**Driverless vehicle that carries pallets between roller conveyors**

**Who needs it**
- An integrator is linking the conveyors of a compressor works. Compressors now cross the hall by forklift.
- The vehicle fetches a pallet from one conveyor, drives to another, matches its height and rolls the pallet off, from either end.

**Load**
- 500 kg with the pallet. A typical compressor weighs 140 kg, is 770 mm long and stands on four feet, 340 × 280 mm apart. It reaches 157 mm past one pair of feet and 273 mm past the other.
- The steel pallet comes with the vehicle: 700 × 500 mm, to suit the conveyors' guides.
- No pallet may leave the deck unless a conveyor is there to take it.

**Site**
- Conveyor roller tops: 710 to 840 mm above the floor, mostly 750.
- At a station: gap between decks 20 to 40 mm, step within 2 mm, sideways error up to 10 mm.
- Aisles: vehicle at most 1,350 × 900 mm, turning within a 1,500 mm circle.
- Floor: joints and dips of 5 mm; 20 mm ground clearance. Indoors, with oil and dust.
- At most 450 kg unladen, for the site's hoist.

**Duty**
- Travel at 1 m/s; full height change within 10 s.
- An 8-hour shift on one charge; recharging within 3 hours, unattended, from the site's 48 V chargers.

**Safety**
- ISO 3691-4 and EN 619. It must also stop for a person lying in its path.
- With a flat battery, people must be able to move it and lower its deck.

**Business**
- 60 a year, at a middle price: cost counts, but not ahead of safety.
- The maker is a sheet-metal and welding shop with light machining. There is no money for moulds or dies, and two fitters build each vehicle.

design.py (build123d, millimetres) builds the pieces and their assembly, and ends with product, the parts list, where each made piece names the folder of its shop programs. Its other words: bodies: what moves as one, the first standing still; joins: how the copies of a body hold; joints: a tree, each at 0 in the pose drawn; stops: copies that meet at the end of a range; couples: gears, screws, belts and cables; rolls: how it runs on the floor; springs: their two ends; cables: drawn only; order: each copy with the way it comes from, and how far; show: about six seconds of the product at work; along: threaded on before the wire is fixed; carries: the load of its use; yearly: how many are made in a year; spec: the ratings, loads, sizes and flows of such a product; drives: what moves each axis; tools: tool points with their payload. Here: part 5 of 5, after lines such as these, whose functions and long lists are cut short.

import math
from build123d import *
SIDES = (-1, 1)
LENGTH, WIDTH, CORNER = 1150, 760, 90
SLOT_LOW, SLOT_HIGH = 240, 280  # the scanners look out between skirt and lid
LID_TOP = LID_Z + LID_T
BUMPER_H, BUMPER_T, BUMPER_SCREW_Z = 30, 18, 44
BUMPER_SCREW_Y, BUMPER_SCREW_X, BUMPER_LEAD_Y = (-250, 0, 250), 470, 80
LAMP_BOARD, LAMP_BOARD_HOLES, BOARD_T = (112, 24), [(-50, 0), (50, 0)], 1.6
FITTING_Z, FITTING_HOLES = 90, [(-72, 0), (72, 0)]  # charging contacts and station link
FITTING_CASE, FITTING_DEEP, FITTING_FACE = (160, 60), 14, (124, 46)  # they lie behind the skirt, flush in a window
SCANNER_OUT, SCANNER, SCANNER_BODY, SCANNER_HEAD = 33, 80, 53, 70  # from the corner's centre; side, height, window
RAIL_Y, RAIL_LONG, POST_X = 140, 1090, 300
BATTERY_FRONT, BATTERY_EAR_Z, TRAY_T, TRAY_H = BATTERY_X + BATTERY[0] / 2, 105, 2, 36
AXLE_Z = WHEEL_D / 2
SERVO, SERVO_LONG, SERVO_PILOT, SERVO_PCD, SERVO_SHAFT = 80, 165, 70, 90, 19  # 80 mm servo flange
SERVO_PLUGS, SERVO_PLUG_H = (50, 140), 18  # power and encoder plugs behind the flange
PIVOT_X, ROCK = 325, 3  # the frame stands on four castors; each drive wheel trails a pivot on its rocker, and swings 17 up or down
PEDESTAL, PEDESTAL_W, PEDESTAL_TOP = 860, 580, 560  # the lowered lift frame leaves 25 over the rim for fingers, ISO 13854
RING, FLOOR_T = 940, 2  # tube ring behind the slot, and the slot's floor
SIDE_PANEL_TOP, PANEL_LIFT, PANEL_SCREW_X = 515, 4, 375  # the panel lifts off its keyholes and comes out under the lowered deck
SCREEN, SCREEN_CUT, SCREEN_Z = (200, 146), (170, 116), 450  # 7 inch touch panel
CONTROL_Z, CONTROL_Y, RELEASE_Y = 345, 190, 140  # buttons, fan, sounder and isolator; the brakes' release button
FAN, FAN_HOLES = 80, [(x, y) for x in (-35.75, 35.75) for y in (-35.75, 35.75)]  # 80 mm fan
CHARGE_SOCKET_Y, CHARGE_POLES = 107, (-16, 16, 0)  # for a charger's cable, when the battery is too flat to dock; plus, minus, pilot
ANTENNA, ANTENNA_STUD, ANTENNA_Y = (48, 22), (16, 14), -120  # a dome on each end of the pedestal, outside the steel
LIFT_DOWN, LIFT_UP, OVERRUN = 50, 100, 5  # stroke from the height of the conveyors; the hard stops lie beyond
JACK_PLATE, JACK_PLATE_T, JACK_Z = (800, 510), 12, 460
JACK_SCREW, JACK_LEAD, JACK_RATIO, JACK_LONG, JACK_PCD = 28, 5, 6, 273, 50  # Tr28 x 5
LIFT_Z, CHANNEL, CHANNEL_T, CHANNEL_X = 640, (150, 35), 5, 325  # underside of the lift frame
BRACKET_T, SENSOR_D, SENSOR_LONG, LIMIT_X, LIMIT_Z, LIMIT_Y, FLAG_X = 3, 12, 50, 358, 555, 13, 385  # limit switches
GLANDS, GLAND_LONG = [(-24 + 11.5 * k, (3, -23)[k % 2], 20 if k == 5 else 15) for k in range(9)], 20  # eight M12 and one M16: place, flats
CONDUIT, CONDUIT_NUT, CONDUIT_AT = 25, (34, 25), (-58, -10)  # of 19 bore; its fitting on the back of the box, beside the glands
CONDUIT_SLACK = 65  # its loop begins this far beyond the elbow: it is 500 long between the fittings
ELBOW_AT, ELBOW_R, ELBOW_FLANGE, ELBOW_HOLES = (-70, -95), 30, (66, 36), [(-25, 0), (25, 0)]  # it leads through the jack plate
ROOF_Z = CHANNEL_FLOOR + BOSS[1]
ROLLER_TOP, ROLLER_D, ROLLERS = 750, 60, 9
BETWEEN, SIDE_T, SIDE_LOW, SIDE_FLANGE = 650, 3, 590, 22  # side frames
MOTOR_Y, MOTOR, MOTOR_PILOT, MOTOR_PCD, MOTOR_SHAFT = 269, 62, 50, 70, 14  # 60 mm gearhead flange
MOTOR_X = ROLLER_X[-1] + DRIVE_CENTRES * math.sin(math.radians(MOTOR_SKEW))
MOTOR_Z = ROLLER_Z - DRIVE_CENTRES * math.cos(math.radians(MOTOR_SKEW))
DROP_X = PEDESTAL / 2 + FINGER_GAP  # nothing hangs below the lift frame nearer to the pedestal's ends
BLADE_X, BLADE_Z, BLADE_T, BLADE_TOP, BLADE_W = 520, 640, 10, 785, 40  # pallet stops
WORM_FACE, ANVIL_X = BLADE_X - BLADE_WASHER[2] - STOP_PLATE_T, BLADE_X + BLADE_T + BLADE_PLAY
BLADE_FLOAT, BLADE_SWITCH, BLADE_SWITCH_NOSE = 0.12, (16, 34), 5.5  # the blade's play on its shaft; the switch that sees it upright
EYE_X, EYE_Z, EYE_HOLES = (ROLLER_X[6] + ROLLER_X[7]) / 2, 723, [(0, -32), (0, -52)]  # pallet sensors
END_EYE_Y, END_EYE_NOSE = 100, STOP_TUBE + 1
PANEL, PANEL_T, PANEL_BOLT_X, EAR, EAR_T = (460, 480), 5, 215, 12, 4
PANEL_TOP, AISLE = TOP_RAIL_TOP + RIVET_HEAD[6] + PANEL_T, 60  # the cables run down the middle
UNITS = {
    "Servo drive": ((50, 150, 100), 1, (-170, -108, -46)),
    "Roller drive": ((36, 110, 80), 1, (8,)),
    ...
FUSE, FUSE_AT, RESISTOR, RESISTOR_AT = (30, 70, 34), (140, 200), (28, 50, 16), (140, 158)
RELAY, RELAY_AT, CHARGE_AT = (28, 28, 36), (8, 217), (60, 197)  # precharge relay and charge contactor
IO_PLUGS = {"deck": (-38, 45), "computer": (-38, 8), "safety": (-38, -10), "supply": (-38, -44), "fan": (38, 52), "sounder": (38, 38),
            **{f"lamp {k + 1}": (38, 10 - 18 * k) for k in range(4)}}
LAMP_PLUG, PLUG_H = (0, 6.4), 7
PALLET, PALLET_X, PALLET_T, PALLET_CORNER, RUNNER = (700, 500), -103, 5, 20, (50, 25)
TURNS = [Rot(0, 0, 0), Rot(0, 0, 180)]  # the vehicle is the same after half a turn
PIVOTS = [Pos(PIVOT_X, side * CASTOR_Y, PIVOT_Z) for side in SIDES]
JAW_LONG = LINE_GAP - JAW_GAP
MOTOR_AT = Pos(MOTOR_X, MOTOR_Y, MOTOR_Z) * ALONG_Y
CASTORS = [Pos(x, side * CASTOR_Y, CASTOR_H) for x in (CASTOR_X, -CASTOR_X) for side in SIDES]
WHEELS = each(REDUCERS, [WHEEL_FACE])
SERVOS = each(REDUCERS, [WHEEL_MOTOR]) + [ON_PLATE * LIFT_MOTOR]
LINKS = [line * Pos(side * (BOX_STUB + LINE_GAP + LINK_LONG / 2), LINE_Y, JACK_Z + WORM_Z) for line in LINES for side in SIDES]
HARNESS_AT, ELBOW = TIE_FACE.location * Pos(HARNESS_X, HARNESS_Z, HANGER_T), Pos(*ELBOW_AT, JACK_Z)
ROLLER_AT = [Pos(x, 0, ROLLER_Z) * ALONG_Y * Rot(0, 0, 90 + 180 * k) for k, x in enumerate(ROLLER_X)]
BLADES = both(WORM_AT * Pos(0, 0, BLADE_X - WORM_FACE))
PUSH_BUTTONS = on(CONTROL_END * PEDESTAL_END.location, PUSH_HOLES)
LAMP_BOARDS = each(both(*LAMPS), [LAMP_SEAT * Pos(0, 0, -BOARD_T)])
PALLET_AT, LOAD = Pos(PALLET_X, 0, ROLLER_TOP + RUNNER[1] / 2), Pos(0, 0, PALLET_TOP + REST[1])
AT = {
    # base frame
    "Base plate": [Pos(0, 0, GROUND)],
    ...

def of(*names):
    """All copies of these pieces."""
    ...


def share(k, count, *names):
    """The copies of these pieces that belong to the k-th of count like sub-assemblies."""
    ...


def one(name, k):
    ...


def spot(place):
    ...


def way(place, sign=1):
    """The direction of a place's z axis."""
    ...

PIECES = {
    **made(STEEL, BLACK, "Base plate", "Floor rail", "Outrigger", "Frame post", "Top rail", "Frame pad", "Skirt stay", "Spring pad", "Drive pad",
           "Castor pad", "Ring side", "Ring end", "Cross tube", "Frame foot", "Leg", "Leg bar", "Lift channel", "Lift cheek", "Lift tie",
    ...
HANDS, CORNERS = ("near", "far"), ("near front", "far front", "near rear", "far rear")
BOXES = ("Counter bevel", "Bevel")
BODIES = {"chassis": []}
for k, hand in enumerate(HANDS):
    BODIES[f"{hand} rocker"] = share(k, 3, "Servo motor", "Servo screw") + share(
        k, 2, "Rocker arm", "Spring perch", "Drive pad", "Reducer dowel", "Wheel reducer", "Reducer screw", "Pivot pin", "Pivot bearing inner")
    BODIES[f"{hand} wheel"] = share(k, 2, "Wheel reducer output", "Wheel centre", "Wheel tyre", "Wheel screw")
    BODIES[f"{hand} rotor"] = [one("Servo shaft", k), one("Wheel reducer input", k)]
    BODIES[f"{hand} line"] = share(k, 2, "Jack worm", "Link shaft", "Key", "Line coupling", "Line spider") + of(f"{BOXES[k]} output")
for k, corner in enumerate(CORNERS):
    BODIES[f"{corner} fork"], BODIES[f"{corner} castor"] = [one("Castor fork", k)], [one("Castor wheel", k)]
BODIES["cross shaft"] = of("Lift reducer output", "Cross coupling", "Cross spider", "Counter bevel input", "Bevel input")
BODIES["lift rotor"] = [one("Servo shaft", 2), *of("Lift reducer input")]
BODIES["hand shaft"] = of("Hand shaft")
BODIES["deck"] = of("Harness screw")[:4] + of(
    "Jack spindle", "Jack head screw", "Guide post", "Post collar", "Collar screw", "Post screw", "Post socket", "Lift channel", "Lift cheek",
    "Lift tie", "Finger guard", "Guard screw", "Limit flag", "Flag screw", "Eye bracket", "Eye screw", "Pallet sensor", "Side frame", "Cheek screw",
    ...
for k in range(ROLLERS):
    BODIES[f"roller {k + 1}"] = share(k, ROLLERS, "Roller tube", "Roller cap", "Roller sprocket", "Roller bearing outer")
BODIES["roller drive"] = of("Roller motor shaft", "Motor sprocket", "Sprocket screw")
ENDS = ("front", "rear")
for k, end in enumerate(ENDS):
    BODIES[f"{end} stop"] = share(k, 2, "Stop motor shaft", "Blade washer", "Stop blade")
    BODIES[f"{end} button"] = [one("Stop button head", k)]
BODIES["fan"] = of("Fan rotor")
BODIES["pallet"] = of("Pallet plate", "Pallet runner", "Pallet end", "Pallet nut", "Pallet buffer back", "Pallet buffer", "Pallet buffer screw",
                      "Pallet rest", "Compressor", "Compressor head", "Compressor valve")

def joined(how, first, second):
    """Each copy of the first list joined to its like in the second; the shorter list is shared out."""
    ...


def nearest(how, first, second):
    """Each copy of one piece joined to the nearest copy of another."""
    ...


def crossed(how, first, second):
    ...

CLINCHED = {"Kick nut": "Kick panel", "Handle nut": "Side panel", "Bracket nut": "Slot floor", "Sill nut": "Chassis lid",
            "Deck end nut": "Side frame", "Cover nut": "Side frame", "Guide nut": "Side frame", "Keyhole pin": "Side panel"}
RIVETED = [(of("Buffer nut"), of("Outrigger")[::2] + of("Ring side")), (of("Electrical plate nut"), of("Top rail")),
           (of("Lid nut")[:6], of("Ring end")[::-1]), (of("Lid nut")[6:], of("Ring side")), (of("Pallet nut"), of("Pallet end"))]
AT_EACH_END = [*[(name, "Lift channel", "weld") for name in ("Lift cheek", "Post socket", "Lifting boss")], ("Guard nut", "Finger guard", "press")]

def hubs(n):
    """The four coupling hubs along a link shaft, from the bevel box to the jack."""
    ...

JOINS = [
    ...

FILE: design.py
    *joined("snap", of("Bush circlip"), of("Guide sleeve")),
    *joined("weld", of("Ring side", "Ring end"), of("Slot floor")),
    *crossed("weld", "Ring end", "Ring side"), *crossed("weld", "Cross tube", "Ring side"),
    *nearest("weld", "Frame foot", "Cross tube"), *nearest("weld", "Leg", "Cross tube"), *nearest("weld", "Leg", "Leg bar"),
    *joined("press", of("Dowel"), of("Frame pad")[::3]),
    *[join for nut, sheet in CLINCHED.items() for join in joined("press", of(nut), of(sheet))],
    *[join for nuts, tubes in RIVETED for join in joined("crimp", nuts, tubes)],
    *[[copy, "Fan panel-1" if at.position.X > 0 else "Control panel-1", "press"] for copy, at in zip(of("Panel nut"), AT["Panel nut"])],
    *[join for n in range(4)
      for join in joined("clamp", hubs(n), of(f"{BOXES[n // 2]} output") + 2 * [one("Link shaft", n)] + [one("Jack worm", n)])],
    *[join for k, box in enumerate(BOXES) for join in joined("clamp", share(k, 2, "Cross coupling"), of("Lift reducer output", f"{box} input"))],
    *[[copy, one(host, at.position.X < 0), how] for name, host, how in AT_EACH_END for copy, at in zip(of(name), AT[name])],
    *crossed("weld", "Lift tie", "Lift channel"), ["Harness hanger-1", "Lift tie-1", "weld"],
    *nearest("weld", "Stop cheek", "Stop beam"), *joined("weld", of("Stop anvil", "Nip filler"), 2 * of("Stop beam")),
    *joined("glue", of("Side lip", "End lip"), of("Deck side", "Deck end")),
    *joined("weld", of("Roller cap"), of("Roller tube")), *joined("weld", of("Roller sprocket"), of("Roller tube")),
    *joined("press", of("Roller bearing outer")[::2], of("Roller cap")), *joined("press", of("Roller bearing outer")[1::2], of("Roller sprocket")),
    *joined("weld", of("Pallet runner", "Pallet end"), of("Pallet plate")),
    *joined("rests", of("Pallet rest"), of("Pallet plate")), *joined("rests", of("Compressor"), of("Pallet rest")),
]

# ---- Joints
X, Y, Z = [1, 0, 0], [0, 1, 0], [0, 0, 1]
WHEEL_RATIO, LIFT_RATIO, BLADE_SWING = 25, 2, 90
PALLET_ROOM = BLADE_X - PALLET[0] / 2


def hinge(name, on_body, place, axis, **words):
    return {"name": name, "type": "hinge", "on": on_body, "moves": name, "at": spot(place), "axis": axis, **words}


def slide(name, on_body, moves, place, axis, travel, **words):
    return {"name": name, "type": "slide", "on": on_body, "moves": moves, "at": spot(place), "axis": axis, "range": travel, **words}


JOINTS = [
    *[hinge(f"{hand} rocker", "chassis", PIVOTS[k], Y, range=[-ROCK, ROCK], holds_by="load") for k, hand in enumerate(HANDS)],
    *[hinge(f"{hand} wheel", f"{hand} rocker", WHEELS[k], Y) for k, hand in enumerate(HANDS)],
    *[hinge(f"{hand} rotor", f"{hand} rocker", SERVOS[k], X) for k, hand in enumerate(HANDS)],
    *[hinge(f"{corner} fork", "chassis", CASTORS[k] * Pos(0, 0, -20), Z) for k, corner in enumerate(CORNERS)],
    *[hinge(f"{corner} castor", f"{corner} fork", AT["Castor wheel"][k], Y) for k, corner in enumerate(CORNERS)],
    slide("lift", "chassis", "deck", Pos(0, 0, LIFT_Z), Z, [-LIFT_DOWN - OVERRUN, LIFT_UP + OVERRUN]),
    *[hinge(f"{hand} line", "chassis", AT[f"{BOXES[k]} output"][0], X) for k, hand in enumerate(HANDS)],
    hinge("cross shaft", "chassis", AT["Lift reducer output"][0], Y),
    hinge("lift rotor", "chassis", SERVOS[2], X),
    hinge("hand shaft", "chassis", AT["Hand shaft"][0], Y),
    hinge("roller drive", "deck", MOTOR_AT, Y),
    *[hinge(f"roller {k + 1}", "deck", at, Y) for k, at in enumerate(ROLLER_AT)],
    *[hinge(f"{end} stop", "deck", AT["Stop motor"][k], way(BLADES[k]), range=[0, BLADE_SWING]) for k, end in enumerate(ENDS)],
    # Over a lowered stop the pallet runs on to the station; its range here is that between the two raised stops
    slide("pallet", "deck", "pallet", PALLET_AT, X, [-PALLET_ROOM - PALLET_X, PALLET_ROOM - PALLET_X], lifts_off=True),
    *[slide(f"{end} button", "chassis", f"{end} button", at, way(at, -1), [0, 5], holds_by=[one("Stop button head", k), one("Stop button", k)])
      for k, (end, at) in enumerate(zip(ENDS, AT["Stop button"]))],
    hinge("fan", "chassis", AT["Fan"][0], X),
]

STOPS = [
    *[{"joint": f"{hand} rocker", "at": side * ROCK, "between": [one("Rocker arm", k), one("Buffer", k + 2 * (side > 0))]}
      for k, hand in enumerate(HANDS) for side in SIDES],
    {"joint": "lift", "at": -LIFT_DOWN - OVERRUN, "between": ["Lift channel-1", "Guide sleeve-2"]},
    {"joint": "lift", "at": LIFT_UP + OVERRUN, "between": ["Post collar-2", "Guide sleeve-2"]},
    *[{"joint": f"{end} stop", "at": n * BLADE_SWING, "between": [one("Stop blade", k), one("Stop spacer", 3 * k + n)]}
      for k, end in enumerate(ENDS) for n in range(2)],
    {"joint": "pallet", "at": -PALLET_ROOM - PALLET_X, "between": ["Pallet buffer-2", "Stop blade-2"]},
    {"joint": "pallet", "at": PALLET_ROOM - PALLET_X, "between": ["Pallet buffer-1", "Stop blade-1"]},
]


def geared(follows, drive, ratio, follower, driver):
    return {"follows": follows, "drive": drive, "ratio": ratio, "between": [follower, driver], "unit": True}


# The lift's power runs from its motor through reducer, cross shaft, both bevel boxes and four jacks; here each follows the deck
COUPLES = [
    *[geared(f"{hand} rotor", f"{hand} wheel", side * WHEEL_RATIO, one("Wheel reducer input", k), one("Wheel reducer output", k))
      for k, (hand, side) in enumerate(zip(HANDS, SIDES))],
    *[geared(f"{hand} line", "lift", side * 360 * JACK_RATIO / JACK_LEAD, one("Jack worm", 2 * k), one("Jack spindle", 2 * k))
      for k, (hand, side) in enumerate(zip(HANDS, SIDES))],
    geared("cross shaft", "far line", 1, "Bevel input-1", "Bevel output-1"),
    geared("near line", "cross shaft", -1, "Counter bevel output-1", "Counter bevel input-1"),
    geared("hand shaft", "near line", 1, "Hand shaft-1", "Counter bevel output-1"),
    geared("lift rotor", "cross shaft", LIFT_RATIO, "Lift reducer input-1", "Lift reducer output-1"),
    {"follows": f"roller {ROLLERS}", "drive": "roller drive", "between": [one("Roller sprocket", -1), "Motor sprocket-1"], "belt": "Drive chain-1"},
    *[{"follows": f"roller {k + 1}", "drive": f"roller {k + 2}", "between": of("Roller sprocket")[k:k + 2], "belt": one("Roller chain", k)}
      for k in reversed(range(ROLLERS - 1))],
    {"follows": "pallet", "drive": "roller 5", "between": ["Pallet runner-2", "Roller tube-5"], "friction": True},
]

DRIVES = [
    *[{"joint": f"{hand} wheel", "by": share(k, 3, "Servo motor", "Servo shaft"), "rated": 54, "peak": 160, "speed": 690, "brake": True}
      for k, hand in enumerate(HANDS)],
    {"joint": "lift", "by": share(2, 3, "Servo motor", "Servo shaft"), "rated": 7200, "peak": 21000, "speed": 21, "brake": True},
    {"joint": "roller drive", "by": of("Roller motor", "Roller motor shaft"), "rated": 25, "peak": 50, "speed": 360, "brake": True},
    *[{"joint": f"{end} stop", "by": share(k, 2, "Stop motor", "Stop motor shaft"), "rated": 3.5, "peak": 3.7, "speed": 60}
      for k, end in enumerate(ENDS)],
]

# ---- Order of assembly
UP, DOWN, NEAR_FAR, FRONT_REAR = Z, [0, 0, -1], ([0, -1, 0], Y), (X, [-1, 0, 0])


def put(names, side=UP, travel=60):
    return [{"put": names, "from": side, "travel": travel}]


def singly(names, side=UP, travel=60):
    return [step for name in names for step in put([name], side, travel)]


def axially(names, sign=1, travel=40):
    """Screws and the like, each along its own axis; those that come the same way share a step."""
    ways = {}
    for copy in names:
        name, k = copy.rsplit("-", 1)
        ways.setdefault(tuple(way(AT[name][int(k) - 1], sign)), []).append(copy)
    return [step for side, alike in ways.items() for step in put(alike, list(side), travel)]


def group(name, steps, side=UP, travel=300):
    """A sub-assembly that is built aside and then put in."""
    return [{"group": name, "steps": steps}] + put([f"@{name}"], side, travel)


def by_path(name, steps, *moves):
    """A sub-assembly that comes in by several straight moves, given from its place outward."""
    return [{"group": name, "steps": steps}, {"put": [f"@{name}"], "path": list(moves)}]


def servo(k):
    side = way(SERVOS[k], -1)
    return put(share(k, 3, "Servo motor", "Servo shaft"), side) + axially(share(k, 3, "Servo screw"))


def pivot(k):
    """Bearings and seats of a rocker."""
    steps = []
    for n in (2 * k, 2 * k + 1):
        side = way(AT["Pivot bearing inner"][n])
        steps += put(share(n, 4, "Pivot bearing inner", "Pivot bearing outer"), side) + put([one("Pivot seat", n)], side)
    return steps


def castor(k):
    """A castor comes up through its well, and its screws past the ends of its axle."""
    screws = share(k, 4, "Castor screw")
    return put(share(k, 4, "Castor plate", "Castor fork", "Castor wheel"), DOWN, 150) + [
        {"put": screws[side < 0::2], "path": [[0, 0, -30], [0, 8 * side, 0], [0, 0, -120]]} for side in SIDES]


def rocker(k):
    return (put([one("Rocker arm", k)]) + axially([one("Pivot pin", k)], travel=80)
            + put([one("Drive pad", k)], DOWN) + put([one("Spring perch", k)], NEAR_FAR[k]) + put(share(k, 2, "Reducer dowel"), DOWN) + pivot(k)
            + put(share(k, 2, "Wheel reducer", "Wheel reducer input", "Wheel reducer output"), DOWN, 150)
            + axially(share(k, 2, "Reducer screw")) + servo(k)
            + put(share(k, 2, "Wheel centre", "Wheel tyre"), NEAR_FAR[k]) + axially(share(k, 2, "Wheel screw")))


def sensor(k, unit, side):
    """A scanner or the camera on its bracket."""
    steps = put([of("Sensor bracket", "Low scanner bracket")[k]]) + axially(unit, travel=60) + axially(share(k, 5, "Sensor screw"), travel=12)
    return group(f"sensor {k + 1}", steps, side, 120) + axially(share(k, 5, "Bracket screw"))


def line(k):
    """One line of the lift's drive, on the jack plate: each unit gets its hubs, and is pushed into the spider before it."""
    inward, box = NEAR_FAR[1 - k], BOXES[k]
    steps = put(of(f"{box} housing", f"{box} input", f"{box} output") + of("Hand shaft")[k:]) + put([one("Cross coupling", 2 * k + 1)], inward)
    sides = {n: FRONT_REAR[LINKS[n].position.X < 0] for n in (2 * k, 2 * k + 1)}
    steps += [step for n, side in sides.items() for step in put(hubs(n)[:1], side)]
    steps = put([one("Cross spider", k)], NEAR_FAR[k], 20) + group(f"{HANDS[k]} bevel box", steps, NEAR_FAR[k], 60)
    for n, side in sides.items():
        back, (inner, outer) = [-value for value in side], share(n, 4, "Line spider")[::1 if n % 2 else -1]
        link = put([one("Link shaft", n)]) + put(share(n, 4, "Key")) + put([hubs(n)[1]], back) + put([hubs(n)[2]], side)
        jack = put(share(n, 4, "Jack housing", "Jack worm", "Jack spindle")) + put([hubs(n)[3]], back)
        steps += (put([inner], side, 20) + group(f"link {n + 1}", link, side, 60) + put([outer], side, 20)
                  + by_path(f"jack {n + 1}", jack, [JAW_LONG * value for value in side], [0, 0, 200]))
    return steps


def sleeve(k):
    return singly(share(k, 4, "Guide sleeve", "Ball bush", "Bush circlip"), UP, 80)


def roller(k):
    steps = put([one("Roller tube", k)]) + put([one("Roller cap", k)], NEAR_FAR[0]) + put([one("Roller sprocket", k)], NEAR_FAR[1])
    steps += put([one("Roller shaft", k)], Y, BETWEEN)
    for n, side in enumerate(NEAR_FAR, 2 * k):
        steps += put(share(n, 2 * ROLLERS, "Roller bearing inner", "Roller bearing outer"), side) + put([one("Roller spacer", n)], side)
    return steps + axially(share(k, ROLLERS, "Spacer screw"))


def side_frame(k):
    nuts = axially(share(k, 2, "Deck end nut", "Cover nut", "Guide nut"), travel=10)
    return group(f"side frame {k + 1}", put([one("Side frame", k)]) + axially(share(k, 2, "Deck pin")) + nuts, NEAR_FAR[k], 60)


def on_standoffs(k):
    """The roller motor's plate, or the chain shield."""
    return put([of("Motor plate", "Chain shield")[k]]) + axially(share(k, 2, "Deck standoff")) + axially(share(k, 2, "Standoff screw"))


def pallet_stop(k):
    outside, inside = FRONT_REAR[k], FRONT_REAR[1 - k]
    drive = (put([one("Stop plate", k)]) + put(share(k, 2, "Stop motor", "Stop motor shaft"), inside) + axially(share(k, 2, "Stop motor screw"))
             + singly(share(k, 2, "Blade washer", "Stop blade"), outside) + axially([one("Blade switch", k)]))
    cheeks = [cheek for cheek, beam, _ in JOINS if beam == one("Stop beam", k) and cheek in of("Stop cheek")]
    upper, *lower = share(k, 2, "Stop spacer")
    beam = put([one("Stop beam", k)]) + axially(cheeks) + put([one("Stop anvil", k)], inside) + put([one("Nip filler", k)])
    return (group(f"stop beam {k + 1}", beam + axially([one("End eye", k)]), UP, 200)
            + group(f"stop drive {k + 1}", drive, DOWN, 200) + put([upper], NEAR_FAR[1 - k], 30)
            + put(lower, DOWN) + axially(share(k, 2, "Stop plate screw")))


def end_skirt(k):
    side, steps = FRONT_REAR[k], put([one("End skirt", k)])
    for n in (2 * k, 2 * k + 1):
        behind = way(LAMP_BOARDS[n], -1)
        steps += group(f"lamp {n + 1}", put([one("Lamp lens", n)]) + put([one("Lamp board", n)], behind)
                       + axially(share(n, 4, "Lamp board screw")), behind, 60)
    niche = put([one("Stop collar", k)]) + axially(share(k, 2, "Niche insert"))
    hood = put([one("Scanner hood", k)]) + axially(share(k, 2, "Hood insert"))
    return (steps + axially(share(k, 2, "Lamp screw")) + put([one("Bumper", k)], side, 200) + axially(share(k, 2, "Bumper screw"))
            + group(f"niche {k + 1}", niche, way(AT["Stop button"][k], -1), 60) + axially(share(k, 2, "Niche screw"))
            + axially(share(k, 2, "Stop button", "Stop button head")) + axially([one("Stop contacts", k)], -1)
            + group(f"hood {k + 1}", hood, FRONT_REAR[1 - k], 60) + axially(share(k, 2, "Hood screw"))
            + axially([of("Station link", "Charging contacts")[k]]) + axially(share(k, 2, "Fitting screw")))


def panel_nuts(panel):
    return axially([nut for nut, host, _ in JOINS if host == panel], travel=10)


def antenna(k):
    return axially([one("Antenna", k)]) + axially([one("Antenna nut", k)])


ORDER = [
    # the base frame is welded, and takes the running gear
    *put(of("Base plate")), *put(of("Floor rail", "Skirt stay", "Battery tray")), *put(of("Outrigger", "Castor bracket")),
    *put(of("Frame post", "Seat pad", "Spring pad")), *put(of("Top rail")), *put(of("Frame pad")), *put(of("Castor pad"), DOWN, 120),
    *put(of("Buffer nut")[:2] + of("Electrical plate nut", "Dowel", "Seat dowel")), *put(of("Buffer")[:2]), *sensor(2, of("Camera"), UP),
    *[step for k in range(4) for step in castor(k)],
    *[step for k, hand in enumerate(HANDS) for step in group(f"{hand} rocker", rocker(k))], *axially(of("Seat screw")),
    # on trestles the rockers hang on their buffers, and each screw takes its thread before it meets its spring
    *put(of("Spring post"), UP, 130), *put(of("Wheel spring"), UP, 100), *put(of("Spring washer")), *axially(of("Spring screw"), travel=150),
    # electrical plate, pedestal frame and lid
    *group("electrics", put(of("Electrical plate"))
           + put(of(*UNITS, "Fuse holder", "Precharge resistor", "Precharge relay", "Charge contactor", "Board standoff"))
           + put(of("IO board")) + axially(of("Unit screw", "IO board screw"))),
    *axially(of("Electrical plate screw")),
    *group("pedestal frame", put(of("Slot floor")) + put(of("Ring side")) + put(of("Ring end", "Cross tube")) + put(of("Frame foot"), DOWN)
           + put(of("Leg")) + put(of("Leg bar", "Lid nut", "Bracket nut")) + axially(of("Buffer nut")[2:]) + axially(of("Buffer")[2:])
           + [step for k in range(2) for step in sensor(k, share(k, 4, "Scanner", "Scanner window"), DOWN)]),
    *axially(of("Foot screw")), *group("lid", put(of("Chassis lid")) + axially(of("Sill nut")), UP, 200), *axially(of("Lid screw")),
    *group("fan panel", put(of("Fan panel")) + panel_nuts("Fan panel-1") + put(of("Sounder", "Isolator", "Charge socket"), FRONT_REAR[1])
           + put(of("Fan", "Fan rotor"), FRONT_REAR[1]) + axially(of("Fan panel screw")) + antenna(0)),
    *group("control panel", put(of("Control panel")) + panel_nuts("Control panel-1") + axially(of("Screen", "Push button"))
           + axially(of("Screen screw", "Push button nut")) + antenna(1)),
    *axially(of("Sill screw")),
    # the lift is built on its plate, with all four spindles at one height
    *group("lift", put(of("Jack plate"))
           + group("lift drive", put(of("Lift reducer", "Lift reducer input", "Lift reducer output")) + servo(2)
                   + [step for k, side in enumerate(NEAR_FAR) for step in put([one("Cross coupling", 2 * k)], side)])
           + line(0) + line(1) + axially(of("Jack foot screw", "Gearbox screw"))
           + [step for k in range(4) for step in group(f"sleeve {k + 1}", sleeve(k), UP, 60)]
           + put(of("Guide post"), UP, 260) + put(of("Post collar"), DOWN) + axially(of("Collar screw"))
           + put(of("Limit bracket", "Conduit elbow")) + axially(of("Limit bracket screw") + of("Harness screw")[4:])
           + axially(of("Limit switch")) + axially(of("Limit switch nut")), UP, 320),
    *axially(of("Jack plate screw")),
    *group("lift frame", put(of("Lift channel")) + put(of("Lift cheek", "Lift tie", "Post socket", "Lifting boss")) + axially(of("Harness hanger"))
           + [step for k, end in enumerate(ENDS)
              for step in group(f"{end} guard", put([one("Finger guard", k)]) + panel_nuts(one("Finger guard", k)), DOWN, 60)]
           + axially(of("Guard screw")) + put(of("Limit flag"), DOWN) + put(of("Eye bracket"))
           + axially(of("Flag screw", "Eye screw")) + axially(of("Pallet sensor"))
           + axially(of("Harness box")) + axially(of("Harness screw")[:4], travel=60)),
    # the sleeves find their places on the posts, with the frame lowered, and are then screwed tight from below
    *axially(of("Jack head screw", "Post screw")),
    *[{"put": [copy for copy, at in zip(of("Sleeve screw"), AT["Sleeve screw"]) if side * at.position.X > 0],
       "path": [[0, 0, -40], [-side * 150, 0, 0], [0, -PEDESTAL_W, 0]]} for side in SIDES],
    *put(of("Drip roof"), UP, 100), *axially(of("Roof screw")),
    # the roller deck
    *group("deck", side_frame(1) + [step for k in range(ROLLERS) for step in group(f"roller {k + 1}", roller(k), NEAR_FAR[0], 60)] + side_frame(0)
           + [{"put": [chain], "in_place": "threaded"} for chain in of("Roller chain")] + axially(of("Roller screw"))
           + group("roller drive", on_standoffs(0) + put(of("Roller motor", "Roller motor shaft"), NEAR_FAR[0]) + axially(of("Roller motor screw"))
                   + put(of("Motor sprocket"), NEAR_FAR[1]) + axially(of("Sprocket screw")), DOWN, 120)
           + group("chain shield", on_standoffs(1), DOWN, 140) + axially(of("Web washer")) + axially(of("Web screw"))
           + [{"put": of("Drive chain"), "in_place": "threaded"}]),
    *put(of("Cheek shim"), DOWN, 100), *axially(of("Cheek screw", "Cover standoff")),
    *pallet_stop(0), *pallet_stop(1), *put(of("Stop shim"), UP, 90), *axially(of("Stop cheek screw")),
    *[step for k, end in enumerate(ENDS) for step in group(f"{end} deck end", put([one("Deck end", k)])
                                                           + put([one("End lip", k)]), FRONT_REAR[k], 200)],
    *axially(of("Deck end screw")),
    # battery, skirts and covers
    *put(of("Battery"), X, 560), *axially(of("Battery screw")),
    *[step for k, side in enumerate(FRONT_REAR) for step in sensor(3 + k, share(2 + k, 4, "Scanner", "Scanner window"), side)],
    *[step for k, end in enumerate(ENDS) for step in group(f"{end} skirt", end_skirt(k), FRONT_REAR[k], 200)], *axially(of("End skirt screw")),
    *[step for k, hand in enumerate(HANDS) for step in group(
        f"{hand} skirt", put([one("Kick panel", k)]) + axially(share(k, 2, "Kick nut")) + put([one("Side skirt", k)], NEAR_FAR[k])
        + axially(share(k, 2, "Kick screw")), NEAR_FAR[k], 60)],
    *axially(of("Side skirt screw")),
    *[{"put": [one("Guard side", k)], "path": [[0, 0, -120], [0, 150 * side, 0]]} for k, side in enumerate(SIDES)], *axially(of("Guard side screw")),
    *[step for k, side in enumerate(NEAR_FAR) for step in put([one("Panel header", k)], side, 100)], *axially(of("Header screw")),

    *[step for k, hand in enumerate(HANDS) for step in by_path(
        f"{hand} panel", put([one("Side panel", k)]) + axially(share(k, 2, "Handle nut", "Handle", "Keyhole pin"))
        + axially(share(k, 2, "Handle screw")), [0, 0, PANEL_LIFT], [0, 100 * SIDES[k], 0])],
    *axially(of("Side panel screw")),
    *[step for k, side in enumerate(NEAR_FAR)
      for step in group(f"{HANDS[k]} deck side", put([one("Deck side", k)]) + put([one("Side lip", k)]), side, 80)],
    *axially(of("Cover washer")), *axially(of("Cover screw")),
    *put(of("Chain guard")), *put(of("Guide rail")), *put(of("Guide washer")), *axially(of("Guide screw")),
    # the pallet with its load
    *group("pallet", put(of("Pallet plate")) + put(of("Pallet runner"), DOWN) + put(of("Pallet end"), DOWN) + axially(of("Pallet nut"))
           + [step for k, side in enumerate(FRONT_REAR) for step in put(share(k, 2, "Pallet buffer back", "Pallet buffer"), side)]
           + axially(of("Pallet buffer screw")) + put(of("Pallet rest"))),
    *put(of("Compressor", "Compressor head", "Compressor valve")),
]

# ---- Cables
LOW_RUN, HIGH_RUN = SLOT_LOW - 9, PANEL_TOP + 125  # under the cross tubes, and over the units
OVER_RAIL = LOW_RUN - 8.5  # on the top rails, under the other cables
RISER, DECK_RUN = PANEL[0] / 2 + 24, (LIFT_Z + CHANNEL[1] + ROOF_Z) / 2  # beside the electrical plate; between lift frame and roof


def cable(d, colour, *corners):
    """A cable through rounded corners. A body's name among them says what carries the corners that follow it."""
    body, points = "chassis", []
    for corner in corners:
        if isinstance(corner, str):
            body = corner
        else:
            points.append((body, corner.position if isinstance(corner, Location) else Vector(corner)))
    legs = [b - a for (_, a), (_, b) in zip(points, points[1:])]
    backs = [0] + [4.5 * d * math.tan(math.radians(a.get_angle(b)) / 2) for a, b in zip(legs, legs[1:])] + [0]
    room = [min(1, leg.length / (a + b + 2)) for leg, a, b in zip(legs, backs, backs[1:])]
    backs = [back * min(room[max(k - 1, 0):k + 1]) for k, back in enumerate(backs)]
    through = [[points[k + end][0], [round(v, 2) for v in points[k + end][1] + leg.normalized() * backs[k + end] * (1 - 2 * end)],
                [round(v, 4) for v in leg.normalized()]]
               for k, leg in enumerate(legs) for end in (0, 1)]
    return {"d": d, "finish": f"{colour} rubber", "through": through}


def lead(place, start, run):
    """The start of a cable at a point of a piece, and its first corner."""
    return [(place * Pos(*start)).position, (place * Pos(*start) * Pos(*run)).position]


def socket(name, k, along, high, lane, side=0):
    """The end of a cable in the aisle, at a unit's terminals. With a side, it comes in low from that end of the vehicle."""
    at = AT[name][k].position
    x, z = at.X + along, PANEL_TOP + high
    return [(x + side * (high + 24), lane, LOW_RUN)] * abs(side) + [(x, lane, z), (x, math.copysign(AISLE + EAR, at.Y), z)]


def from_above(name, k, x, y, high, over=HIGH_RUN):
    """The end of a cable that comes down on a unit."""
    return lead(Pos(AT[name][k].position), (x, y, high), (0, 0, over - AT[name][k].position.Z - high))[::-1]


def io_plug(name, over):
    return from_above("IO board", 0, *IO_PLUGS[name], BOARD_T + PLUG_H, over)


def turned(k, *points):
    """Points given for the front end, at the front or the rear."""
    return [(TURNS[k] * Pos(*point)).position for point in points]


def height(name):
    return UNITS[name][0][2]


def link(d, colour, first, second):
    return cable(d, colour, *first[::-1], *second)


def battery_plug(y):
    return lead(Pos(BATTERY_FRONT + 13, y, BATTERY_EAR_Z + 70), (0, 0, 0), (0, 0, LOW_RUN - BATTERY_EAR_Z - 70))


def wheel_cable(k, n):
    """The power and brake cable (0) or the encoder cable (1) of a wheel's motor. It hangs free up to the electrical plate, for the rocker's swing."""
    start = (SERVOS[k] * Pos(0, SERVO / 2 + SERVO_PLUG_H, -SERVO_PLUGS[n])).position
    side, lane, high, x = SIDES[k], 16 + 14 * k - 28 * n, 46 + 14 * k + 26 * n, -RISER - 14 * n
    rise = [(x, side * 34, AXLE_Z + 45), (x, lane, PANEL_TOP + high), *socket("Servo drive", k, 14 - 14 * n, high, lane)]
    return cable(8 - 2 * n, ("orange", "green")[n], f"{HANDS[k]} rocker", start, "chassis", *[(start.X, side * 70, AXLE_Z + 30)] * (1 - n), *rise)


def lamp_cable(n):
    k, side = n // 2, SIDES[n % 2]
    y = side * (100 + 6 * k)
    path = turned(k, (BATTERY_FRONT + 26, side * 200, 165), (BATTERY_FRONT + 26, y, LOW_RUN - 20),
                  (BATTERY_FRONT - 80, y, LOW_RUN - 20), (RISER, y, LOW_RUN), (RISER, y, HIGH_RUN + 6 * n))
    aisle = [(x, 8 * side, HIGH_RUN + 6 * n) for x in (60 - RISER, RISER - 20)] * k
    return cable(4, "grey", *lead(LAMP_BOARDS[n], (LAMP_PLUG[0], LAMP_PLUG[1] + 4, BOARD_T + 3), (0, 36, 0)),
                 *path, *aisle, *io_plug(f"lamp {n + 1}", HIGH_RUN + 6 * n))


def to_safety(k, d, start, lane, along, high):
    """A cable from the front or the rear end to the safety controller."""
    side = SIDES[1 - k]
    return cable(d, "yellow", *start, (side * (RING / 2 - 60), lane, OVER_RAIL), (side * RISER, lane, LOW_RUN),
                 *socket("Safety controller", 0, side * along, high, lane, side))


def deck_cable(d, gland, lane, *end):
    """A cable from a gland of the deck's junction box, under the tie and up to its lane over the lift frame."""
    start = lead(HARNESS_AT, (*GLANDS[gland][:2], -GLAND_LONG), (0, 0, -30))
    return cable(d, "black", "deck", *start, (start[0].X, lane, DECK_RUN), *end)


def trunk(x, y, low):
    """The start of a cable that comes down the conduit and out under its elbow."""
    return lead(ELBOW, (x, y, 0), (0, 0, low - JACK_Z))


def conduit():
    """A slack loop from the elbow on the jack plate to the deck's junction box."""
    foot = ELBOW * Pos(0, ELBOW_R + CONDUIT_NUT[1], EAR_T + ELBOW_R)
    bend = spot(foot * Pos(0, CONDUIT_SLACK))
    x, y, z = spot(HARNESS_AT * Pos(*CONDUIT_AT, -CONDUIT_NUT[1]))
    return {"d": CONDUIT, "finish": "black plastic",
            "through": [["chassis", spot(foot), Y], ["chassis", bend, Y], *[["deck", [x, along, z], [0, -1, 0]] for along in (bend[1], y)]]}


def stop_motor_end(k):
    return turned(k, (CHANNEL_X + 100, -32, DECK_RUN), (DROP_X, -90, BLADE_Z), (WORM_FACE - 32, -90, BLADE_Z))


def end_eye_end(k):
    tail = lead(AT["End eye"][k], (0, 0, SENSOR_LONG - END_EYE_NOSE), (0, 0, 16))
    return turned(k, (CHANNEL_X + 100, 44, DECK_RUN), (DROP_X, END_EYE_Y, tail[1].Z)) + tail[::-1]


def safety_top(x, y, over):
    """The end of a cable at the terminals on top of the safety controller."""
    return from_above("Safety controller", 0, x, y, height("Safety controller"), over)


def charge_lead(x, lane):
    """A lead of the charging contacts, under the low scanner and up to its lane under the pedestal frame."""
    return [*lead(AT["Charging contacts"][0], (x, 0, FITTING_DEEP + 14), (0, 0, 86)), (20 - RING / 2, lane, LOW_RUN)]


def socket_lead(pole):
    """A lead of the charge socket, straight in between a guide post and a leg."""
    return lead(AT["Charge socket"][0], (0, CHARGE_POLES[pole], 40), (0, 0, 150))


def coax(k):
    """An antenna's lead, between the legs and over the units to the computer."""
    high = HIGH_RUN + 76 - 50 * k
    return cable(5, "black", *lead(AT["Antenna"][k], (0, 0, -ANTENNA_STUD[1]), (0, 0, -40)), *turned(k, (POST_X + 30, -100, CONTROL_Z + 20), (RISER, -100, high)),
                 *[(-RISER + 20, -130, high)] * k, *from_above("Computer", 0, -10 - 20 * k, -40, height("Computer"), high))


# Supply rails
#   48 V, 100 A fuse: battery, isolator, fuse, two contactors in series, distribution block, drives (16 mm2; 4 mm2 to each drive)
#     a relay puts a 22 ohm resistor across the second contactor for a second, until the drives' capacitors are full, and opens again
#   48 V, 50 A fuse: charging contacts, charge contactor, fuse, isolator, battery (10 mm2);
#     the contactor closes only while the vehicle stands and the charger's pilot is met, so the contacts are otherwise dead
#     the charge socket lies on the same fuse, behind the contactor: it needs no 24 V, and wakes a battery that has shut itself off
#   24 V, 10 A: converter, fed ahead of the contactors by the 10 A branch fuse, for the drives' logic, encoders and brakes;
#     the I/O board fuses it at 5 A for computer, safety controller and lamps
#   24 V, 1.5 A: from the I/O board through the safety controller's two relay contacts, and back to the stop motors' bridges
#   3.3 V, 0.1 A: regulator on the I/O board
# Loads and sensors
#   wheel motors, brakes, encoders: servo drives 1 and 2, by an orange and a green cable each; both encoders go on to the safety controller
#   lift motor, brake, encoder and both limit switches: servo drive 3
#   roller motor, brake, Hall sensors: roller drive, through the conduit to the deck
#   stop motors with their encoders, pallet sensors: two bridges and four inputs of the I/O board, through the same conduit;
#     the rollers slow to 0.04 m/s when the pallet covers the sensor before its stop, and are held to 10 N m while the blade ahead is up;
#     before the vehicle travels they bring the pallet up against the leading blade, and it starts at 0.5 m/s2 at most, so that the pallet stays there
#   blade switches and end eyes: inputs of the safety controller, through the same conduit;
#     wheels and lift stand while an end eye is covered, and the wheels only creep unless both blades are up
#   lamps, sounder, fan: transistor outputs of the I/O board
#   stop buttons, bumpers, four scanners, three push buttons, both charging pilots, the mirror contacts: inputs of the safety controller;
#     nothing moves while a plug is in the charge socket
#   coils of the three contactors and the precharge relay, torque-off of all four drives, the scanners' fields: its outputs
#   camera, screen, station link, battery data, both antennas: ports of the computer, which talks CAN to the drives, I/O board and safety controller
# Stops
#   the safety controller chooses the scanners' fields by the wheels' speed and direction: 2 m at full speed, a docking field under 0.1 m/s;
#     a warning field tells the computer to slow down; the low scanner at the leading end has the same field as those in the slot
#   scanner: the drives brake at 1 m/s2 into the battery, on a ramp that the safety controller watches; at rest torque goes off, the brakes fall in
#     the sprung wheels keep that ramp down to a friction of 0.35; sliding at 0.15, the loaded vehicle still stops inside the field
#   stop button, bumper, or a ramp that isn't kept: the stop motors lose their supply at once; the contactors open at rest, or at once if the ramp fails
#   while the release button is held, torque stays off and the wheels' brakes lift, so that the vehicle can be pushed
#   with no supply at all, the knob on each servo lifts its brake; a switch under it, wired in the encoder's cable, holds its drive off
# Three cables run unbroken through the conduit to the junction box, and are drawn from its elbow on
# Cables are tied to the frames every 150 mm; the ties are left off
CABLES = [
    cable(9, "red", *battery_plug(82), (RING / 2 - 40, CONTROL_Y - 14, LOW_RUN), (POST_X + 48, CONTROL_Y - 14, LOW_RUN),
          *lead(AT["Isolator"][0], (-14, 0, 40), (0, 0, 40.5))[::-1]),
    cable(9, "red", *lead(AT["Isolator"][0], (14, 0, 40), (0, 0, 40.5)), (POST_X + 48, CONTROL_Y + 14, LOW_RUN + 2),
          (FUSE_AT[0] + FUSE[1] / 2, CONTROL_Y + 14, LOW_RUN + 2)),
    link(9, "red", from_above("Fuse holder", 0, -25, 0, FUSE[2]), from_above("Contactor", 1, 0, 11, height("Contactor"))),
    link(8, "red", *[from_above("Contactor", k, 0, -11, height("Contactor"), HIGH_RUN - 25) for k in (1, 0)]),
    link(8, "red", from_above("Contactor", 0, 0, 11, height("Contactor")), from_above("Bus block", 0, 6, -20, height("Bus block"))),
    link(4, "red", from_above("Precharge relay", 0, 8, -8, RELAY[2], HIGH_RUN - 44),
         from_above("Contactor", 0, 5, -11, height("Contactor"), HIGH_RUN - 44)),
    link(4, "red", from_above("Precharge resistor", 0, 18, 0, RESISTOR[2], HIGH_RUN - 36),
         from_above("Precharge relay", 0, 8, 8, RELAY[2], HIGH_RUN - 36)),
    link(4, "red", from_above("Precharge resistor", 0, -18, 0, RESISTOR[2], HIGH_RUN - 54),
         from_above("Bus block", 0, 12, 26, height("Bus block"), HIGH_RUN - 54)),
    cable(9, "black", *battery_plug(58), (RING / 2 - 60, 30, LOW_RUN), *socket("Bus block", 0, 10, 20, 30, 1)),
    cable(7, "black", *charge_lead(0, 46), *socket("Bus block", 0, -10, 22, 46, -1)),
    cable(7, "red", *charge_lead(-20, 56), (-RISER + 10, 56, LOW_RUN), (-RISER + 10, 56, HIGH_RUN - 10),
          (-RISER + 10, CHARGE_AT[1] + 11, HIGH_RUN - 10), *from_above("Charge contactor", 0, 0, 11, height("Contactor"), HIGH_RUN - 10)),
    link(7, "red", from_above("Charge contactor", 0, 0, -11, height("Contactor"), HIGH_RUN + 12),
         from_above("Fuse holder", 0, 12, -8, FUSE[2], HIGH_RUN + 12)),
    cable(4, "yellow", *charge_lead(20, 36), *socket("Safety controller", 0, -4, 38, 36, -1)),
    cable(7, "red", *socket_lead(0), *from_above("Fuse holder", 0, 24, -8, FUSE[2], CONTROL_Z - CHARGE_POLES[0])),
    cable(7, "black", *socket_lead(1), *[(x, 56, HIGH_RUN - 20) for x in (190, 110)],
          *from_above("Bus block", 0, 12, 0, height("Bus block"), HIGH_RUN - 20)),
    cable(4, "yellow", *socket_lead(2), (120, 20, HIGH_RUN + 36), *safety_top(24, 38, HIGH_RUN + 36)),
    link(5, "red", from_above("Fuse holder", 0, -10, 0, FUSE[2], HIGH_RUN + 28),
         from_above("Converter", 0, 12, 50, height("Converter"), HIGH_RUN + 28)),
    link(5, "black", from_above("Bus block", 0, -6, -26, height("Bus block")), from_above("Converter", 0, -12, 50, height("Converter"))),
    link(6, "red", from_above("Converter", 0, 12, -20, height("Converter"), HIGH_RUN - 40), io_plug("supply", HIGH_RUN - 40)),
    link(5, "red", from_above("Converter", 0, -12, -20, height("Converter"), HIGH_RUN - 12),
         from_above("Roller drive", 0, 0, 0, height("Roller drive"), HIGH_RUN - 12)),
    *[link(7, "black", from_above("Bus block", 0, -12, 29 - 7 * n, height("Bus block"), HIGH_RUN + 40 - 9 * n),
           from_above(name, k, 0, 30 - 20 * n, height(name), HIGH_RUN + 40 - 9 * n))
      for n, (name, k) in enumerate((("Servo drive", 0), ("Servo drive", 1), ("Servo drive", 2), ("Roller drive", 0)))],
    *[wheel_cable(k, n) for k in range(2) for n in range(2)],
    *[cable(8 - 2 * n, ("orange", "green")[n], *lead(SERVOS[2], (0, SERVO / 2 + SERVO_PLUG_H, -SERVO_PLUGS[n]), (0, 36, 0)),
            *[(200, 94, JACK_Z + 20)] * n, (150 + 50 * n, 94, HIGH_RUN + 56),
            (90, 36 - 12 * n, HIGH_RUN - 20), *socket("Servo drive", 2, 14 - 14 * n, 84, 36 - 12 * n)) for n in range(2)],
    *[cable(4, "black", *lead(at, (0, 0, -25), (0, 0, -40)), (215, -70 + 8 * k, LIMIT_Z), (215, -70 + 8 * k, HIGH_RUN + 50),
            (20, 6 * k, HIGH_RUN + 50), *socket("Servo drive", 2, -14, 60 + 8 * k, 6 * k))
      for k, at in enumerate(AT["Limit switch"])],
    # to the deck and on it
    cable(8, "orange", *trunk(0, 4, HIGH_RUN + 64), (-30, 12, HIGH_RUN + 30), (8, 14, HIGH_RUN - 14), *socket("Roller drive", 0, 0, 64, 14)),
    cable(7, "grey", *trunk(4, -3, HIGH_RUN + 64), *io_plug("deck", HIGH_RUN + 64)),
    cable(6, "yellow", *trunk(-4, -3, HIGH_RUN + 44), *safety_top(0, -22, HIGH_RUN + 44)),
    conduit(),
    deck_cable(8, 5, 32, (CHANNEL_X + 100, 32, DECK_RUN), (DROP_X, 90, MOTOR_Z), (MOTOR_X - MOTOR / 2 + 1, 90, MOTOR_Z)),
    *[deck_cable(5, gland, lane, *stop_motor_end(k)) for k, (gland, lane) in enumerate(((8, -32), (3, 32)))],
    *[deck_cable(4, gland, 0, *lead(at, (0, 0, -25), (0, 0, DECK_RUN + 25 - EYE_Z))[::-1]) for gland, at in zip((7, 2), AT["Pallet sensor"])],
    *[deck_cable(4, gland, at.position.Y, *turned(k, (CHANNEL_X + 85, BLADE_SWITCH[0], DECK_RUN)),
                 *lead(at, (0, 0, SENSOR_LONG - BLADE_SWITCH_NOSE), (0, 0, 25))[::-1])
      for k, (gland, at) in enumerate(zip((6, 1), AT["Blade switch"]))],
    *[deck_cable(4, gland, lane, *end_eye_end(k)) for k, (gland, lane) in enumerate(((4, 44), (0, -44)))],
    # safety circuit
    *[to_safety(k, 6, lead(at, (0, SCANNER / 2 + 14, 28), (0, 50, 0)) + turned(k, (430, -190, OVER_RAIL)), -20 + 44 * k, 28, 66)
      for k, at in enumerate(AT["Scanner"][:2])],
    *[cable(6, "yellow", *lead(at, (0, SCANNER / 2 + 8, 20), (0, 0, -29)), (side * (RING / 2 - 40), lane, LOW_RUN),
            *socket("Safety controller", 0, side * 14, 66, lane, side)) for at, side, lane in zip(AT["Scanner"][2:], (1, -1), (-32, -54))],
    *[to_safety(k, 5, lead(at, (5, -19, -40), (0, -22, 0)) + turned(k, (450, 200, OVER_RAIL)), 14 - 46 * k, 20, 52)
      for k, at in enumerate(AT["Stop contacts"])],
    *[to_safety(k, 4, turned(k, (LENGTH / 2 - 4, BUMPER_LEAD_Y, BUMPER_SCREW_Z), (510, BUMPER_LEAD_Y, BUMPER_SCREW_Z),
                             (510, BUMPER_LEAD_Y - 8, OVER_RAIL - 10), (460, 70, OVER_RAIL - 10)), 6 - 28 * k, 12, 38) for k in range(2)],
    *[cable(4, "grey", *lead(at, (0, 0, -34), (0, 0, -50)), (-POST_X - 40, around, CONTROL_Z),
            (-RISER, around, CONTROL_Z), (-RISER, lane, HIGH_RUN - 8), *safety_top(-24, 30 + along, HIGH_RUN - 8))
      for (around, lane, along), at in zip(((232, 20, 8), (-232, -56, -8), (-108, -20, 0)), PUSH_BUTTONS)],
    *[link(5, "green", from_above("Servo drive", k, 0, -36, height("Servo drive"), HIGH_RUN + 26 + 8 * k),
           safety_top(-22 + 11 * k, -22, HIGH_RUN + 26 + 8 * k)) for k in range(2)],
    link(5, "violet", from_above("Computer", 0, 60, -38, height("Computer"), HIGH_RUN - 20), safety_top(-22, -38, HIGH_RUN - 20)),
    link(4, "yellow", from_above("Charge contactor", 0, -16, 0, height("Contactor") - 10, HIGH_RUN + 48), safety_top(22, -22, HIGH_RUN + 48)),
    link(4, "yellow", from_above("Precharge relay", 0, -8, 0, RELAY[2], HIGH_RUN + 56), safety_top(11, -22, HIGH_RUN + 56)),
    *[cable(4, "yellow", *socket("Safety controller", 0, 4, 24 + 7 * k, -8 - 6 * k)[::-1], *socket("Contactor", k, 8, 16, -8 - 6 * k))
      for k in range(2)],
    link(5, "yellow", from_above("Safety controller", 0, 10, 38, height("Safety controller")),
         from_above("Roller drive", 0, 0, -46, height("Roller drive"))),
    link(5, "grey", from_above("Safety controller", 0, 20, 0, height("Safety controller"), HIGH_RUN - 20), io_plug("safety", HIGH_RUN - 20)),
    # bus, logic supply and torque-off from drive to drive, and the computer's ports
    link(5, "violet", from_above("Computer", 0, -52, 48, height("Computer"), HIGH_RUN + 8),
         from_above("Servo drive", 0, -8, -62, height("Servo drive"), HIGH_RUN + 8)),
    *[link(5, "violet", from_above("Servo drive", k, 8, -62, height("Servo drive")), from_above(name, n, -8, y, height(name)))
      for k, (name, n, y) in enumerate((("Servo drive", 1, -62), ("Servo drive", 2, -62), ("Roller drive", 0, -42)))],
    link(6, "violet", from_above("Computer", 0, 60, 10, height("Computer"), HIGH_RUN - 10), io_plug("computer", HIGH_RUN - 10)),
    cable(6, "green", *lead(AT["Camera"][0], (0, 0, 57), (0, 0, 36)), (12 - RISER, -10, 183),
          (12 - RISER, -10, PANEL_TOP + 34), *socket("Computer", 0, -50, 34, -10)),
    cable(6, "green", *lead(AT["Screen"][0], (0, -SCREEN_CUT[1] / 2, -9), (0, -60, 0)),
          (-POST_X, -24, PANEL_TOP + 90), *socket("Computer", 0, -30, 44, -24)),
    cable(5, "green", *lead(AT["Station link"][0], (0, 0, FITTING_DEEP), (0, 0, 40)), (BATTERY_FRONT + 13, 24, FITTING_Z),
          (BATTERY_FRONT + 13, 24, LOW_RUN), (RING / 2 - 70, -2, LOW_RUN), *socket("Computer", 0, 60, 24, -2, 1)),
    cable(5, "violet", *battery_plug(-56), (RING / 2 - 60, -42, LOW_RUN), *socket("Computer", 0, 46, 36, -42, 1)),
    *[coax(k) for k in range(2)],
    # signals
    *[lamp_cable(n) for n in range(4)],
    cable(4, "grey", *lead(AT["Sounder"][0], (0, 0, 33), (0, 0, 50)), (POST_X + 40, -232, CONTROL_Z),
          (RISER, -232, CONTROL_Z), *io_plug("sounder", HIGH_RUN - 10)),
    cable(4, "grey", *lead(AT["Fan"][0], (-FAN / 2, 0, 14), (-20, 0, 0)), (POST_X + 40, -30, LID_TOP + 6),
          (RISER, -40, HIGH_RUN - 20), *io_plug("fan", HIGH_RUN - 20)),
]

product = {
    "name": "Lifting roller AGV",
    "yearly": 60,
    "pieces": PIECES,
    "bodies": BODIES,
    "joins": JOINS,
    "joints": JOINTS,
    "stops": STOPS,
    "couples": COUPLES,
    "drives": DRIVES,
    "springs": [{"copy": one("Wheel spring", k), "from": [f"{hand} rocker", spot(AT["Wheel spring"][k])], "to": ["chassis", spot(AT["Spring washer"][k])]}
                for k, hand in enumerate(HANDS)],
    "rolls": {"along": X, "wheels": [[f"{hand} wheel", one("Wheel tyre", k)] for k, hand in enumerate(HANDS)]
              + [[f"{corner} castor", one("Castor wheel", k)] for k, corner in enumerate(CORNERS)]},
    "tools": [{"on": "Side frame-1", "at": [0, 0, ROLLER_TOP], "payload_kg": 500}],
    "carries": [{"on": of("Roller tube")[2:7], "newtons": 5000}],
    "cables": CABLES,
    "order": ORDER,
    "show": [{"move": {"roll": 400}, "seconds": 1.5}, {"move": {"lift": LIFT_UP}, "seconds": 2}, {"move": {"front stop": BLADE_SWING}, "seconds": 1},
             {"move": {"roller drive": 500}, "seconds": 2}],
    "spec": {"size": [LENGTH + 2 * BUMPER_T, WIDTH + 2 * BUMPER_T, None], "volts": 48, "run_hours": 8,
             "grams": 320000 + 24000,
             # a full pallet meets a stop with its buffer at the rollers' full speed, and the rollers push on with 330 N: about 1.6 kN of the 3.5 rated
             "loads": [{"on": "Stop blade-1", "newtons": 3500, "way": X, "at": [BLADE_X, 0, ROLLER_TOP + RUNNER[1] / 2]}]},
}
